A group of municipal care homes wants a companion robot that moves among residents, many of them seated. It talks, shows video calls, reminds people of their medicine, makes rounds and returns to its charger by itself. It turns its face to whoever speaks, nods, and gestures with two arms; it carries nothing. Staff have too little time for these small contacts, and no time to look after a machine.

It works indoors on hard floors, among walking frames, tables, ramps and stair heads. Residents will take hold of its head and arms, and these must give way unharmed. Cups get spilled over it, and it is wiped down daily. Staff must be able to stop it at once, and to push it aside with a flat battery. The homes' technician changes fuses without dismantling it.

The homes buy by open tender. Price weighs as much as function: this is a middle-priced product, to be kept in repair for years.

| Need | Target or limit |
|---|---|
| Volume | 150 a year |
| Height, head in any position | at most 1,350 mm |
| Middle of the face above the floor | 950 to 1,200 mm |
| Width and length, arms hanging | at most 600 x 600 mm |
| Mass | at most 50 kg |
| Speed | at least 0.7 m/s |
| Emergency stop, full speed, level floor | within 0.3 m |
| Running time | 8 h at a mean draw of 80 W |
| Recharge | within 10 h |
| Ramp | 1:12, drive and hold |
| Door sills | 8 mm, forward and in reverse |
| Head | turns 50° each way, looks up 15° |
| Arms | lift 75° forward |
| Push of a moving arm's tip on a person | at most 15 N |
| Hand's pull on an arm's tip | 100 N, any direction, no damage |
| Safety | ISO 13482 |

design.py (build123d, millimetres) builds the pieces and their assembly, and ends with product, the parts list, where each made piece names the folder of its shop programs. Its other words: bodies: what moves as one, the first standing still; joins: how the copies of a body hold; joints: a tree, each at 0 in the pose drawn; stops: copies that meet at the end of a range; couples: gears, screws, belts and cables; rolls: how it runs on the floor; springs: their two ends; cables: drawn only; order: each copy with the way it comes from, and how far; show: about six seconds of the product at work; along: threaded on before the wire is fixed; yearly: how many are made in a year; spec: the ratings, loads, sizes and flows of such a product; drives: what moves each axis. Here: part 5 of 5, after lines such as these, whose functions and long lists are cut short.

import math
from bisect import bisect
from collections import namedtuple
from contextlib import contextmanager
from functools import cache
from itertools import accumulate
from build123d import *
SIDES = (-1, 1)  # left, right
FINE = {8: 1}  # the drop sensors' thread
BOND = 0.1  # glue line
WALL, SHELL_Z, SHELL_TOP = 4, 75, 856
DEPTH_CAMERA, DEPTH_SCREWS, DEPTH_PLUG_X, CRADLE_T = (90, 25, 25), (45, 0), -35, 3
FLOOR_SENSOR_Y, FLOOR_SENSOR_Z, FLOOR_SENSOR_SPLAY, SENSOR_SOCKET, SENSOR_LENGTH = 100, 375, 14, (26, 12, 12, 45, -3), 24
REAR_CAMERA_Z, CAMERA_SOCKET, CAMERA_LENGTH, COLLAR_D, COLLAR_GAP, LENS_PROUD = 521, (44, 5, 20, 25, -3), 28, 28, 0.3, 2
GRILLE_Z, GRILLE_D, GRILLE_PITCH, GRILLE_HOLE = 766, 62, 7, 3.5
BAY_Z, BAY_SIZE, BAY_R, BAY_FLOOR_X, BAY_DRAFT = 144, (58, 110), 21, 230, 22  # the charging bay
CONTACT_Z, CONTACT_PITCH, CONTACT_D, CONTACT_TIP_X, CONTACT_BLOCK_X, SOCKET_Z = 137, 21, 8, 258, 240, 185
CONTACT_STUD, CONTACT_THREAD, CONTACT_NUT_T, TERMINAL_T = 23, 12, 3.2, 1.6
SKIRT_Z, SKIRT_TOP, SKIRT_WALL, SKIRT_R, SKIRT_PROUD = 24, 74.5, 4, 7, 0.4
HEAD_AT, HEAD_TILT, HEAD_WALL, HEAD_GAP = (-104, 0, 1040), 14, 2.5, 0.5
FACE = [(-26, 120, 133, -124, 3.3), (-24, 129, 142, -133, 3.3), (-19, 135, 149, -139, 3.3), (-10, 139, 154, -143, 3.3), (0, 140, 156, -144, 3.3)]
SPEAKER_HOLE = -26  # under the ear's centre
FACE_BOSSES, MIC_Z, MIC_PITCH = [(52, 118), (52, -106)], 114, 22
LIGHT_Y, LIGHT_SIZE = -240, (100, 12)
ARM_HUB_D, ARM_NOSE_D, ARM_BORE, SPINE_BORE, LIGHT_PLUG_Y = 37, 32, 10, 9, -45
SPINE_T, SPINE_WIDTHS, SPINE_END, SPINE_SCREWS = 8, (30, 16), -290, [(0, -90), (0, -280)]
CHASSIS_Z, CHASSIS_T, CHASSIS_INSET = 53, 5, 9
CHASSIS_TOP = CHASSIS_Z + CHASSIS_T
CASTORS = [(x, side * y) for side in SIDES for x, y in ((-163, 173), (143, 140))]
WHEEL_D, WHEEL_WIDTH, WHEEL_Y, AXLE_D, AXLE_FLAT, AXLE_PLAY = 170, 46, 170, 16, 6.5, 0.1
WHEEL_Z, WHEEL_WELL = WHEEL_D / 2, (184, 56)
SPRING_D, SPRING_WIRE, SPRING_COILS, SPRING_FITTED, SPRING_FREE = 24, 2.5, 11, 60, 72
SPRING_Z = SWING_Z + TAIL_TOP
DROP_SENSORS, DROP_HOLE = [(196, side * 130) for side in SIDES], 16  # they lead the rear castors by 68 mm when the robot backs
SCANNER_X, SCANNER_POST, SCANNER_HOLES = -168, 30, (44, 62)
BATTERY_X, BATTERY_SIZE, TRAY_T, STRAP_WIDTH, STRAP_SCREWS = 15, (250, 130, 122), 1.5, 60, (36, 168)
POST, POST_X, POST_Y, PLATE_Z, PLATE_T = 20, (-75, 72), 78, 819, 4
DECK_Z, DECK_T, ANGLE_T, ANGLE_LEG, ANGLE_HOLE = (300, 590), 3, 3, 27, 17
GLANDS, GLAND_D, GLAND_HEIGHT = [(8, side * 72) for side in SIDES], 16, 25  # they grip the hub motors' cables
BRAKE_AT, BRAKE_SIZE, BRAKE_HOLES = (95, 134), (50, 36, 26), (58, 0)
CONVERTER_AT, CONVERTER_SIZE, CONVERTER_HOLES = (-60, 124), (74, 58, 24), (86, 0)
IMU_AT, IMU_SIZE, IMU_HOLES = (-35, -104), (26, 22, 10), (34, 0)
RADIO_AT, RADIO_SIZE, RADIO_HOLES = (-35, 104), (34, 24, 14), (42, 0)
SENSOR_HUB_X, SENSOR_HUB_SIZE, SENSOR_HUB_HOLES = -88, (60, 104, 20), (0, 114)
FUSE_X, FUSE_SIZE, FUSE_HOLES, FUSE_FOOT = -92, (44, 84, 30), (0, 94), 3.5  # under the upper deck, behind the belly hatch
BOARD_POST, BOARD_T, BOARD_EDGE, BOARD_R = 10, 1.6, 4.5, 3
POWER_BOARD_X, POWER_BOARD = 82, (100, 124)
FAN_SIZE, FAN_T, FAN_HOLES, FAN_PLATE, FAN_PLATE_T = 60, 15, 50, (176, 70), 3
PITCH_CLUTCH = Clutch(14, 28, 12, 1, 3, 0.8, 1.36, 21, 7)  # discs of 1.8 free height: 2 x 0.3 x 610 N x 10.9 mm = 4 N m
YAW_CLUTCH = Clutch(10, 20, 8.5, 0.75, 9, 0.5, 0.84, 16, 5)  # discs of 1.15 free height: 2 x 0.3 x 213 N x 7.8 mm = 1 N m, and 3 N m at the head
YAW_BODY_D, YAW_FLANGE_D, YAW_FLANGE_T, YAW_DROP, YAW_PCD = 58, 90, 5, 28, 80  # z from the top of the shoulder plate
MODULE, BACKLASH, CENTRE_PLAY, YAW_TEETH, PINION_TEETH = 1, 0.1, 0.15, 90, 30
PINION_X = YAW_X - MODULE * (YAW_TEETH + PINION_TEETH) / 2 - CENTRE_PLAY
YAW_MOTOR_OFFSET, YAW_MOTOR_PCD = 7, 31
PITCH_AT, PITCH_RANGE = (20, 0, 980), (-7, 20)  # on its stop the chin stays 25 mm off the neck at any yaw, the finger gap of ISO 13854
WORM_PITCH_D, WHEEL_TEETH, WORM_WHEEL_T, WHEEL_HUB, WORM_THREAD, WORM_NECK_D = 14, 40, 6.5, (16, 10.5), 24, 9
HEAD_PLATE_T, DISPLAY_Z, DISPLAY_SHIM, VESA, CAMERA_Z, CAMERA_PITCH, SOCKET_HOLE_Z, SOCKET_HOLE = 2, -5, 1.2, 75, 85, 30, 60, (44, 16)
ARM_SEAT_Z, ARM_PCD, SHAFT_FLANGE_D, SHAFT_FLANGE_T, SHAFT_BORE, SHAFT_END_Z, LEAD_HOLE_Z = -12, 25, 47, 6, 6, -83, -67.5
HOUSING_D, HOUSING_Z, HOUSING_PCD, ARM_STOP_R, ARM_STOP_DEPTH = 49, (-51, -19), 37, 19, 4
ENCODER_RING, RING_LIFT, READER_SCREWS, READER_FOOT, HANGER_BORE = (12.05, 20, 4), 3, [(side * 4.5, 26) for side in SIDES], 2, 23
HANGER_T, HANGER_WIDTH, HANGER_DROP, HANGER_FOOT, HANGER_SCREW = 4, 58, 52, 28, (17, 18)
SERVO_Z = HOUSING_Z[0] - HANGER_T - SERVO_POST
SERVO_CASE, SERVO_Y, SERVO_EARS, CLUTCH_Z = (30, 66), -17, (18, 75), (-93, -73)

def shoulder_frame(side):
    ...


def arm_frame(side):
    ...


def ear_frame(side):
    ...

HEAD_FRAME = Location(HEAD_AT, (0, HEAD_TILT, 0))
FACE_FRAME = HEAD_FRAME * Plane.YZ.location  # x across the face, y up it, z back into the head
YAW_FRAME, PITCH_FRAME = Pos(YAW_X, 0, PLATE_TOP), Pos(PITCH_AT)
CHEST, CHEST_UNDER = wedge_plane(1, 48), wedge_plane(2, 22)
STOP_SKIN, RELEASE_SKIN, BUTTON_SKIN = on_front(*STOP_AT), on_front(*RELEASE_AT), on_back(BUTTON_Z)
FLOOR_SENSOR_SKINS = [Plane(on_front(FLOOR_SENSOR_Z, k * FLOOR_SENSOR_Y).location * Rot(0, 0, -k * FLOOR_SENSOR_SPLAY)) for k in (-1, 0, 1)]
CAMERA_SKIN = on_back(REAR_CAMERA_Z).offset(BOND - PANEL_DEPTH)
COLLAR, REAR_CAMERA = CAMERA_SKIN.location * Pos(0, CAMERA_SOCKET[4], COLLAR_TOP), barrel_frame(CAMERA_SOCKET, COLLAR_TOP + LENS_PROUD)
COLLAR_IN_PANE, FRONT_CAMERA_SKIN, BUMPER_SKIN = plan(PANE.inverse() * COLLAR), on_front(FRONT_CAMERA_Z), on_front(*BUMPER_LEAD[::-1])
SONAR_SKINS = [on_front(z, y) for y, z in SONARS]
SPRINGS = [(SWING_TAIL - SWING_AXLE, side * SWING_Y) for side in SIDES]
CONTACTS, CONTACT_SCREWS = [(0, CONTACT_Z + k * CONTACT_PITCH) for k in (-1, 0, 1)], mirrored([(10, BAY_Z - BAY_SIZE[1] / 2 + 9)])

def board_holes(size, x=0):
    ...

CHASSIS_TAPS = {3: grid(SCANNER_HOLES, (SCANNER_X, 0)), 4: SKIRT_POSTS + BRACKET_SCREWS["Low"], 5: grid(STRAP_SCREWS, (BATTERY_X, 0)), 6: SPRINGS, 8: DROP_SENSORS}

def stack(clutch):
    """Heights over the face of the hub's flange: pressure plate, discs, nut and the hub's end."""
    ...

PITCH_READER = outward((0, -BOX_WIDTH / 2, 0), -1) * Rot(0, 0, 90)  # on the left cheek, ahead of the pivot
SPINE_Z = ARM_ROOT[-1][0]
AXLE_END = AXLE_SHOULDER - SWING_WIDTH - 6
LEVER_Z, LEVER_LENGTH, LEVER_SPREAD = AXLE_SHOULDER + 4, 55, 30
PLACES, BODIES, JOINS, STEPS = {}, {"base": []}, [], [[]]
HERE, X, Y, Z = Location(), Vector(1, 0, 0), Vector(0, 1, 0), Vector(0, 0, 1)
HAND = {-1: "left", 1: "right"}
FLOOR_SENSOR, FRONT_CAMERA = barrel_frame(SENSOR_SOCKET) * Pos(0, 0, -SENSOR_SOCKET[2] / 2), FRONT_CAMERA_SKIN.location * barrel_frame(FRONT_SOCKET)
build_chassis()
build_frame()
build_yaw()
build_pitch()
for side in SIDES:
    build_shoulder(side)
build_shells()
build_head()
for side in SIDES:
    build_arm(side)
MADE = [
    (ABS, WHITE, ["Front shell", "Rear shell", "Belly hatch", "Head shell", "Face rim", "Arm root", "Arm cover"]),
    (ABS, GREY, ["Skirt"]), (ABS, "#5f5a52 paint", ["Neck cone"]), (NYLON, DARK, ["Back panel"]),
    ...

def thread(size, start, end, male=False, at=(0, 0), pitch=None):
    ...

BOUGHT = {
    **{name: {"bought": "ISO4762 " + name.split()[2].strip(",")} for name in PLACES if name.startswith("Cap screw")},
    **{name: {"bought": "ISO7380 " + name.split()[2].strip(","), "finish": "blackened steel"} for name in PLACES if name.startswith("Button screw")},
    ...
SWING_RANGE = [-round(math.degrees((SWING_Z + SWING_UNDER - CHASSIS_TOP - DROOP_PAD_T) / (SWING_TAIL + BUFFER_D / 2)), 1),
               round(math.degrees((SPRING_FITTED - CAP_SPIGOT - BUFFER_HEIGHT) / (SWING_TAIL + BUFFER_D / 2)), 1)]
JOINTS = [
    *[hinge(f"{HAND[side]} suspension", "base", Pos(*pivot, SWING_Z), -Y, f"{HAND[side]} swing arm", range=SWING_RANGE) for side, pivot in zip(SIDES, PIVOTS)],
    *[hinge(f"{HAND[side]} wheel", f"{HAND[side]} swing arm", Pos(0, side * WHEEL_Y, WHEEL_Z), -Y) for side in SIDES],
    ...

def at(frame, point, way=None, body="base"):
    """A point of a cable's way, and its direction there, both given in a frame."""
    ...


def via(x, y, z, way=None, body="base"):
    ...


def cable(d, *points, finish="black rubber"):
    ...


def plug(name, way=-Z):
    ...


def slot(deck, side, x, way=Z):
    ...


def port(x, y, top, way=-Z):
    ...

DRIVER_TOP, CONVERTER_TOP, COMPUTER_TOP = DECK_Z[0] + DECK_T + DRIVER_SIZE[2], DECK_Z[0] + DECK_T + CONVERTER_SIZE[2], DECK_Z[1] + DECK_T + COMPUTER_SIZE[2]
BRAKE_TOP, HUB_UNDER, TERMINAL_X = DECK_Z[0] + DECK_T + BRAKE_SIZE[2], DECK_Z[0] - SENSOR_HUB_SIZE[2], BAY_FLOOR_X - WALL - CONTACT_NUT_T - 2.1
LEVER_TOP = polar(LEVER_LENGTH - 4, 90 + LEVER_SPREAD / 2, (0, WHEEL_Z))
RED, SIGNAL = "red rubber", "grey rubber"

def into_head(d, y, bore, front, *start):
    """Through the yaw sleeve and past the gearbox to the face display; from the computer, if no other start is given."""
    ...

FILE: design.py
def arm_leads(side):
    """The light's lead is threaded through the shaft on the bench, small plug first, and is plugged when the arm goes on."""
    fixed, turning, arm, top = shoulder_frame(side), arm_frame(side), f"{HAND[side]} arm", SPINE_Z + SPINE_T
    feed = cable(2, plug(f"{HAND[side]} light", Z), via(45, side * 66, 680), at(fixed, (0, -62, LEAD_HOLE_Z - 3), Y), at(turning, (0, -20, LEAD_HOLE_Z - 1.5), Y, arm),
                 at(turning, (0, -6, LEAD_HOLE_Z), Y, arm), at(turning, (0, 0, LEAD_HOLE_Z + 6), Z, arm), at(turning, (0, 0, top - 2), Z, arm), at(turning, (0, -7, top + 5), -Y, arm),
                 at(turning, (0, -18, top + 5), -Y, arm), at(turning, (0, LIGHT_PLUG_Y + 6, top + 2), -Y, arm), finish=SIGNAL)
    light = cable(2, at(turning, (0, LIGHT_PLUG_Y - 6, top + 2), -Y, arm), at(turning, (0, LIGHT_Y + LIGHT_SIZE[0] / 2, top + 1.6), -Y, arm), finish=SIGNAL)
    inner = HOUSING_Z[0] - HANGER_T
    encoder = cable(2, at(fixed, (-side * 5, ENCODER_RING[1] / 2 + 6, inner - 4), X * -side), at(fixed, (-side * 24, 5, inner - 6)), via(44, side * 80, 735), via(56, side * 56, 680),
                    plug(f"{HAND[side]} encoder"), finish=SIGNAL)
    return [feed, light, encoder, cable(3, plug(f"{HAND[side]} servo", Z), at(fixed, (0, SERVO_Y - SERVO_CASE[1] / 2, SERVO_Z - 22), Y))]


def service_loop(side, k):
    """Slack in a lead from the charging bay: the rear shell stands 200 mm off, with a gap for a hand at each side, before it is unplugged."""
    return via(180 - 4 * k, side * (135 - 6 * k), 205 + 10 * k), via(166 - 4 * k, side * (150 - 6 * k), 310, Z), via(140 - 4 * k, side * (105 - 6 * k), 395 + 5 * k)


def from_chest(k):
    """Down in front of the upper deck, and back along the right side."""
    return via(-136, 92 + 6 * k, 585, -Z), via(-108, 106 + 6 * k, 470), via(-10, 128 + 6 * k, 425, X)


def fuse(y, way=X):
    """At an outlet of the fuse block."""
    return via(FUSE_X + FUSE_SIZE[0] / 2, y, DECK_Z[1] - FUSE_SIZE[2] / 2, way)


def bowden(side, *way):
    """From the brake release, down outside the lower deck and past the tyre, to the lever on a hub motor."""
    y = side * (WHEEL_Y + LEVER_Z)
    return cable(5, at(RELEASE_SKIN.location, (8 * -side, -16, -26), -Y), *way, via(-150, side * 172, 300, -Z), via(-128, side * 146, 185), via(-62, y, LEVER_TOP[1], X),
                 via(LEVER_TOP[0] - 4, y, LEVER_TOP[1], X, f"{HAND[side]} swing arm"))


def speaker_lead(side):
    ear = HEAD_FRAME * ear_frame(side)
    return cable(1.6, at(ear, (-16, 0, 5), -X, "head"), at(ear, (SPEAKER_HOLE, 0, -4), -Z, "head"), at(FACE_FRAME, (side * 75, 25, 45), body="head"), at(FACE_FRAME, (side * 24, 62, 24), body="head"),
                 at(FACE_FRAME, (side * 13, SOCKET_HOLE_Z, -3), -Z, "head"), finish=SIGNAL)


# Rails, each lead with both its poles:
#   25.9 V, 20 A at most from the battery to the power board: 20 A fuse, then the 30 A main relay. The power button closes it, and the board's controller holds it.
#     At a second press, or when the pack falls to 22.4 V and still has 5%, the controller tells the computer, waits until it has halted, and lets go; switched off, nothing draws current.
#   29.4 V, 8 A from the outer charging pins or the socket, through a diode and a 15 A fuse; the middle pin tells the sensor hub of the dock.
#   25.9 V, 17 A behind the 30 A stop relay, which closes after a precharge: wheel driver (both hub motors with their brakes, Hall sensors and encoders) and drive converter.
#     The stop button's first contact drops it, and so do the brake release's contact and a plug in the charging socket.
#   25.9 V, 0.75 A from the power board to the brake relay, whose coil the stop button's second contact drops. Two of its contacts enable wheel driver and drive converter,
#     so that either contact of the button stops every axis; two pass the driver's outputs to the brakes.
#     The computer sees a welded stop relay by the driver's bus voltage, and enables no drive after a stop until it is reset at the chest display.
#   Without current the wheel brakes close: 2 x 3 N m stop the robot from 0.8 m/s in 0.2 m, and hold it on a 1:12 ramp, which asks 2 x 1.6. The worm holds the head.
#     The brake release opens both brakes through two Bowden cables, so that the robot can be pushed with a flat battery too.
#   12 V, 6.5 A from the drive converter to the joint board, 7.5 A fuse: H-bridges for the yaw motor, 0.5 A, and the pitch motor, 1 A, and both shoulder servos, each behind 2.6 A.
#   12 V, 4.5 A from the logic converter, which stays on, to the fuse block: computer 5 A, face display 2 A, and 1 A each for the joint board's logic, sensor hub and scanner.
#     The fan has 0.5 A of its own on the joint board.
#   5 V, 3 A from the computer's USB: chest display, three depth cameras, inertial sensor, radio; 5 V, 1 A on the joint board: four encoders and both arm lights.
#   Ground is tied to the chassis by a wire from the plated hole of the power board to a screw of the battery strap.
#   The sensor hub reads six sonars, three floor sensors, two drop sensors and the safety edge, which stops the wheels; so does a knock elsewhere, which the inertial sensor feels.
#   The face display serves camera, microphones and speakers.
# The front camera sees from 28 degrees below level to 47 above; the rear one stands upright, and sees from 64 below to 36 above.
# The driver gathers speed at 0.5 m/s2, and backs at 0.15 m/s: the rear camera watches the way and finds the dock, and the drop sensors stop it within 20 mm.
# A neck axis whose encoder lags behind its motor backs off. The pitch encoder shares the pitch motor's plug.
# On the joint board only leads of one kind share a plug: JST PH for the 5 V encoders and lights, JST XH for motors, servos and bus, Molex KK for the fan.
CABLES = [
    cable(7, port(60, -40, CHASSIS_TOP + TRAY_T + BATTERY_SIZE[2], Z), slot(0, -1, 42), via(49, -80, 365), plug("power battery"), finish=RED),
    *[cable(3, via(TERMINAL_X, -14, z, -Y), via(208, -60, z + 12), *service_loop(-1, k), plug("power dock"), finish=RED) for k, (y, z) in enumerate(CONTACTS[::2])],
    cable(4, via(BAY_FLOOR_X - 12, 0, SOCKET_Z, -X), via(192, -50, 195), *service_loop(-1, 2), plug("power socket"), finish=RED),
    cable(2, via(BAY_FLOOR_X - 12, 3, SOCKET_Z, -X), via(196, 50, 195), *service_loop(1, 1), plug("power inhibit"), finish=SIGNAL),
    cable(2, via(TERMINAL_X, 14, CONTACT_Z, Y), via(208, 60, 145), via(180, 135, 180), via(155, 130, 260), via(140, 70, 262), via(100, 30, 240, -X), via(-45, 30, 240, -X),
          port(-78, 30, HUB_UNDER, Z), finish=SIGNAL),
    cable(2, via(*board_holes(POWER_BOARD, POWER_BOARD_X)[0], DECK_Z[0] + DECK_T + BOARD_POST + BOARD_T, Z), via(33, -76, 342), slot(0, -1, 28, -Z), via(31, -95, 170),
          port(BATTERY_X + STRAP_SCREWS[0] / 2, -STRAP_SCREWS[1] / 2, CHASSIS_TOP + TRAY_T), finish="green rubber"),
    cable(6, plug("power wheels", Z), via(33, 28, 368), port(2, 8, DRIVER_TOP), finish=RED),
    cable(4, plug("power drives", Z), via(70, 0, 395), via(0, -110, 385), port(-30, -CONVERTER_AT[1], CONVERTER_TOP), finish=RED),
    cable(4, plug("power logic", Z), via(25, 55, 400), via(-15, 115, 375), port(-30, CONVERTER_AT[1], CONVERTER_TOP), finish=RED),
    *[cable(7, via(0, side * (WHEEL_Y + AXLE_END), WHEEL_Z, Y * -side, f"{HAND[side]} swing arm"), via(0, side * 82, WHEEL_Z + 28, Z), via(2, side * 84, 195), via(*gland, DECK_Z[0] - 10, Z),
            via(*gland, DRIVER_TOP, Z), via(gland[0] / 2, side * 48, DRIVER_TOP + 24, Y * -side), port(0, side * 24, DRIVER_TOP)) for side, gland in zip(SIDES, GLANDS)],
    cable(6, port(*BRAKE_AT, BRAKE_TOP, Z), via(102, 102, 378), via(88, 52, 412), via(25, 22, 412), port(-14, 16, DRIVER_TOP)),
    cable(4, port(-90, -CONVERTER_AT[1], CONVERTER_TOP, Z), via(-30, -115, 470), slot(1, -1, 30), via(48, -56, 672), plug("drives"), finish=RED),
    cable(5, port(-90, CONVERTER_AT[1], CONVERTER_TOP, Z), via(-104, 70, 440), port(FUSE_X, 34, DECK_Z[1] - FUSE_SIZE[2], Z), finish=RED),
    cable(4, fuse(30), via(-15, 70, 548), slot(1, 1, 5), via(3, 78, 672), port(2, 48, COMPUTER_TOP), finish=RED),
    cable(3, fuse(-30), via(-10, -72, 548), slot(1, -1, 18), via(42, -70, 690), via(90, -25, 672), plug("bus"), finish=RED),
    cable(3, fuse(0), via(-20, -30, 520), slot(0, -1, 16, -Z), via(4, -86, 232), via(-60, -45, 215), via(-120, -15, 185), via(-124, -8, 125, -Z),
          via(SCANNER_X + 27, -8, CHASSIS_TOP + SCANNER_POST + 10, -X), finish=RED),
    cable(3, fuse(15), via(-28, -30, 500), slot(0, -1, 6, -Z), via(-30, -62, 252, -X), port(-80, -44, HUB_UNDER, Z), finish=RED),
    cable(2, plug("power computer", Z), via(85, 22, 440), via(40, 60, 490), via(40, 94, 545), slot(1, 1, 38), via(21, 61, 698), port(2, 22.5, COMPUTER_TOP), finish=SIGNAL),
    cable(3, port(-112, 20, DRIVER_TOP, Z), via(-50, 35, 430), via(5, 95, 520), slot(1, 1, 13), via(9, 75, 684), port(2, 40, COMPUTER_TOP), finish=SIGNAL),
    cable(3, port(-80, 44, HUB_UNDER, -Z), via(-30, 60, 252, X), slot(0, 1, 22), slot(1, 1, 21), via(12, 70, 694), port(2, 33, COMPUTER_TOP), finish=SIGNAL),
    cable(3, via(SCANNER_X + 28, 0, CHASSIS_TOP + SCANNER_POST + 10, X), via(-124, 0, 125, Z), via(-120, 15, 185), via(-60, 45, 215), via(18, 92, 240), slot(0, 1, 32), slot(1, 1, 29),
          via(16, 66, 704), port(2, 26, COMPUTER_TOP), finish=SIGNAL),
    cable(3, port(2, -30, COMPUTER_TOP, Z), via(50, -22, 672), plug("bus"), finish=SIGNAL),
    cable(3, at(STOP_SKIN.location, (5, -12, -32), -Y), *from_chest(0), via(95, 108, 425), via(122, 55, 395), plug("power stop"), finish="yellow rubber"),
    cable(3, at(STOP_SKIN.location, (-5, -12, -32), -Y), *from_chest(1), port(78, BRAKE_AT[1] - 6, BRAKE_TOP), finish="yellow rubber"),
    cable(2, at(STOP_SKIN.location, (0, -12, -22), -Y), at(RELEASE_SKIN.location, (0, 18, -22), -Y), finish="yellow rubber"),
    bowden(1, via(-138, 140, 500)), bowden(-1, via(-152, 70, 525), via(-150, -70, 455)),
    cable(2, at(BUMPER_SKIN.location, (0, 0, SKIRT_PROUD), -Z), via(-135, 52, 68, X), via(-120, 48, 100, Z), via(-118, 42, 200), port(-108, 36, HUB_UNDER, Z), finish=SIGNAL),
    cable(3, at(FRONT_CAMERA, (0, 0, -CAMERA_LENGTH), -Z), via(-138, 0, 634), via(-112, 0, 660, X), port(-98, 0, COMPUTER_TOP), finish=SIGNAL),
    cable(3, plug("power brakes", Z), via(120, 80, 380), port(112, BRAKE_AT[1] - 6, BRAKE_TOP), finish=RED),
    cable(2, port(104, BRAKE_AT[1] - 10, BRAKE_TOP, Z), via(108, 85, 420), via(75, 20, 440), via(-20, -70, 425), port(-60, -CONVERTER_AT[1], CONVERTER_TOP), finish=SIGNAL),
    cable(3, at(BUTTON_SKIN.location, (0, 0, -24), -Z), via(118, 0, 675, -Z), via(134, -15, 590), via(120, -120, 490), via(128, -50, 410), plug("power button"), finish=SIGNAL),
    cable(3, at(CAMERA_SKIN.location * REAR_CAMERA, (0, 0, -CAMERA_LENGTH), -Z), via(148, 6, 522), via(128, 18, 495), via(122, 60, 445), via(92, 112, 450), via(46, 106, 525, Z), slot(1, 1, 46),
          via(26, 56, 690), port(2, 19, COMPUTER_TOP), finish=SIGNAL),
    *[cable(2, at(skin.location, (0, 0, -12), -Z), via(-185, 0.7 * skin.origin.Y, (skin.origin.Z + 290) / 2), via(SENSOR_HUB_X - 30, 0.5 * skin.origin.Y, 286 + 6 * (skin.origin.Z > 290), X), finish=SIGNAL)
      for skin in SONAR_SKINS],
    *[cable(2, at(skin.location * FLOOR_SENSOR, (0, 0, -SENSOR_LENGTH), -Z), via(-160, 0.6 * skin.origin.Y + 8, 370, -Z), via(-146, 0.25 * skin.origin.Y + 10, 305),
            via(SENSOR_HUB_X - 30, 0.2 * skin.origin.Y + 10, 289, X), finish=SIGNAL) for skin in FLOOR_SENSOR_SKINS],
    *[cable(2, via(x, y, SKIRT_Z + 50, Z), via(x - 30, 0.7 * y, 170), via(100, 0.15 * y, 225, -X), via(-35, 0.15 * y, 228, -X), port(-68, 0.15 * y, HUB_UNDER, Z), finish=SIGNAL)
      for x, y in DROP_SENSORS],

    cable(4, at(CHEST.location, (30, 15, -WALL - BOND - 8), -Z), via(-120, -30, 720), port(-98, -30, COMPUTER_TOP), finish=SIGNAL),
    cable(3, at(CHEST_UNDER.location, (DEPTH_PLUG_X, 0, -WALL - BOND - DEPTH_CAMERA[2]), -Z), via(-140, 34, 732), via(-108, 31, 700), port(-98, 30, COMPUTER_TOP), finish=SIGNAL),
    *[cable(2, port(*where, DECK_Z[1] + DECK_T + size[2], Z), via(-22, 0.75 * where[1], 665), port(-9, 0.45 * where[1], COMPUTER_TOP), finish=SIGNAL)
      for where, size in ((IMU_AT, IMU_SIZE), (RADIO_AT, RADIO_SIZE))],
    cable(2, via(POST_X[1] + POST / 2 + FAN_PLATE_T + FAN_T / 2, 15, GRILLE_Z - FAN_SIZE / 2, -Z), plug("fan"), finish=SIGNAL),
    cable(3, via(PINION_X - YAW_MOTOR_OFFSET, -8, PLATE_Z - 72, -Z), via(-15, -32, 695), plug("yaw motor")),
    cable(2, at(YAW_FRAME, (31.5, 0, -YAW_DROP - 6), X), via(52, 0, 765, -Z), plug("yaw encoder"), finish=SIGNAL),
    cable(4, plug("pitch", Z), via(22, 10, 700), via(11, 0, 775, Z), via(11, 0, 846, Z, "neck"), via(12, 0, 860, Z, "neck")),
    cable(2, at(PITCH_FRAME * PITCH_READER, (0, READER_SCREWS[0][1] + 3.5, 1), Y, "neck"), via(-22, -20.5, 979, body="neck"), via(-28, -14, 962, -Z, "neck"), via(-27, -13, 915, -Z, "neck"),
          via(-8, -12, 875, body="neck"), via(6, -7, 856, body="neck"), via(9, -5, 846, -Z, "neck"), via(9, -5, 775, -Z), via(20, 4, 700), plug("pitch"), finish=SIGNAL),
    into_head(5, -5, (-1, -4), -28), into_head(4, 5, (-1, 4), -28), into_head(3, 0, (4, 0), -28, fuse(-15), via(-14, -62, 542), slot(1, -1, 8), via(8, -60, 668)),
    cable(2, at(FACE_FRAME, (0, CAMERA_Z, -HEAD_PLATE_T), Z, "head"), at(FACE_FRAME, (0, CAMERA_Z - 11, 11), -Y, "head"), at(FACE_FRAME, (0, SOCKET_HOLE_Z + 3, -3), -Z, "head"), finish=SIGNAL),
    cable(2, at(FACE_FRAME, (9, MIC_Z, FACE[0][0] + HEAD_WALL + BOND + 4), Z, "head"), at(FACE_FRAME, (9, MIC_Z - 3, 3), body="head"), at(FACE_FRAME, (9, 87, 22), -Y, "head"),
          at(FACE_FRAME, (9, SOCKET_HOLE_Z + 3, -3), -Z, "head"), finish=SIGNAL),
    *[speaker_lead(side) for side in SIDES], *[lead for side in SIDES for lead in arm_leads(side)],
]

PIECES = {name: {"folder": name.lower().replace(" ", "_"), "material": material, "finish": finish} for material, finish, names in MADE for name in names}
PIECES["Chassis plate"]["threads"] = [thread(size, 0, CHASSIS_T, at=at, pitch=FINE.get(size)) for size, points in CHASSIS_TAPS.items() for at in points]
PIECES["Charging pin"]["threads"] = [thread(4, -CONTACT_STUD, CONTACT_THREAD - CONTACT_STUD, True)]
for name, clutch in (("Slip hub", PITCH_CLUTCH), ("Yaw slip hub", YAW_CLUTCH)):
    PIECES[name]["threads"] = [thread(clutch.seat, stack(clutch)[3], stack(clutch)[1], True, pitch=clutch.lead)]

product = {
    "name": "Eldercare companion robot",
    "yearly": 150,
    "pieces": {**PIECES, **BOUGHT},
    "bodies": BODIES,
    "joins": JOINS,
    "joints": JOINTS,
    "stops": [{"joint": f"{HAND[side]} suspension", "at": angle, "between": [f"Swing arm-{k}", f"{piece}-{k}"]}
              for k, side in enumerate(SIDES, 1) for piece, angle in zip(("Droop pad", "Rubber buffer"), SWING_RANGE)],
    "couples": [{"follows": "yaw pinion", "drive": "head yaw", "ratio": -YAW_TEETH / PINION_TEETH, "between": ["Yaw pinion-1", "Yaw gear-1"]},
                {"follows": "worm", "drive": "head pitch", "ratio": -WHEEL_TEETH, "between": ["Worm-1", "Worm wheel-1"]},
                {"follows": "pitch pinion", "drive": "worm", "ratio": -1, "between": ["Pitch gear-2", "Pitch gear-1"]}],
    "springs": [{"copy": f"Wheel spring-{k}", "from": [f"{HAND[side]} swing arm", [*seat, SPRING_Z]], "to": ["base", [*seat, SPRING_Z + SPRING_FITTED]]}
                for k, (side, seat) in enumerate(zip(SIDES, SPRINGS), 1)],
    "rolls": {"along": [-1, 0, 0], "wheels": [[f"{HAND[side]} wheel", f"Tyre-{k}"] for k, side in enumerate(SIDES, 1)]
              + [[f"castor wheels {k}", f"Castor wheels-{k}"] for k in range(1, len(CASTORS) + 1)]},
    # yaw: 0.6 N m x 3; pitch: 0.2 N m x 40 through a worm that passes 40% and locks itself; at neck and shoulders a clutch sets the peak
    "drives": [*[{"joint": f"{HAND[side]} wheel", "by": [f"Hub motor stator-{k}", f"Hub motor rotor-{k}"], "rated": 4, "peak": 10, "speed": 540, "brake": True}
                 for k, side in enumerate(SIDES, 1)],
               {"joint": "head yaw", "by": ["Yaw motor-1", "Yaw motor shaft-1"], "rated": 1.5, "peak": 3, "speed": 60},
               {"joint": "head pitch", "by": ["Pitch motor-1", "Pitch motor shaft-1"], "rated": 3, "peak": 4, "speed": 40},
               *[{"joint": f"{HAND[side]} shoulder", "by": [f"Shoulder servo-{k}", f"Shoulder servo spline-{k}"], "rated": 2, "peak": 3, "speed": 60} for k, side in enumerate(SIDES, 1)]],
    "cables": CABLES,
    "order": STEPS[0],
    "show": [{"move": {"roll": 450}, "seconds": 1.5},
             {"move": {"head yaw": 45, "head pitch": PITCH_RANGE[0]}, "seconds": 1},
             {"move": {"left shoulder": 80, "head pitch": 10}, "light": True, "seconds": 1.3},
             {"move": {"left shoulder": 30, "right shoulder": 70, "head yaw": -35}, "seconds": 1.3},
             {"move": {"left shoulder": 0, "right shoulder": 0, "head yaw": 0, "head pitch": 0}, "seconds": 1.2}],
    "spec": {"size": [None, None, 1200], "grams": 45000, "volts": 25.9, "watts": 80, "run_hours": 8},
}
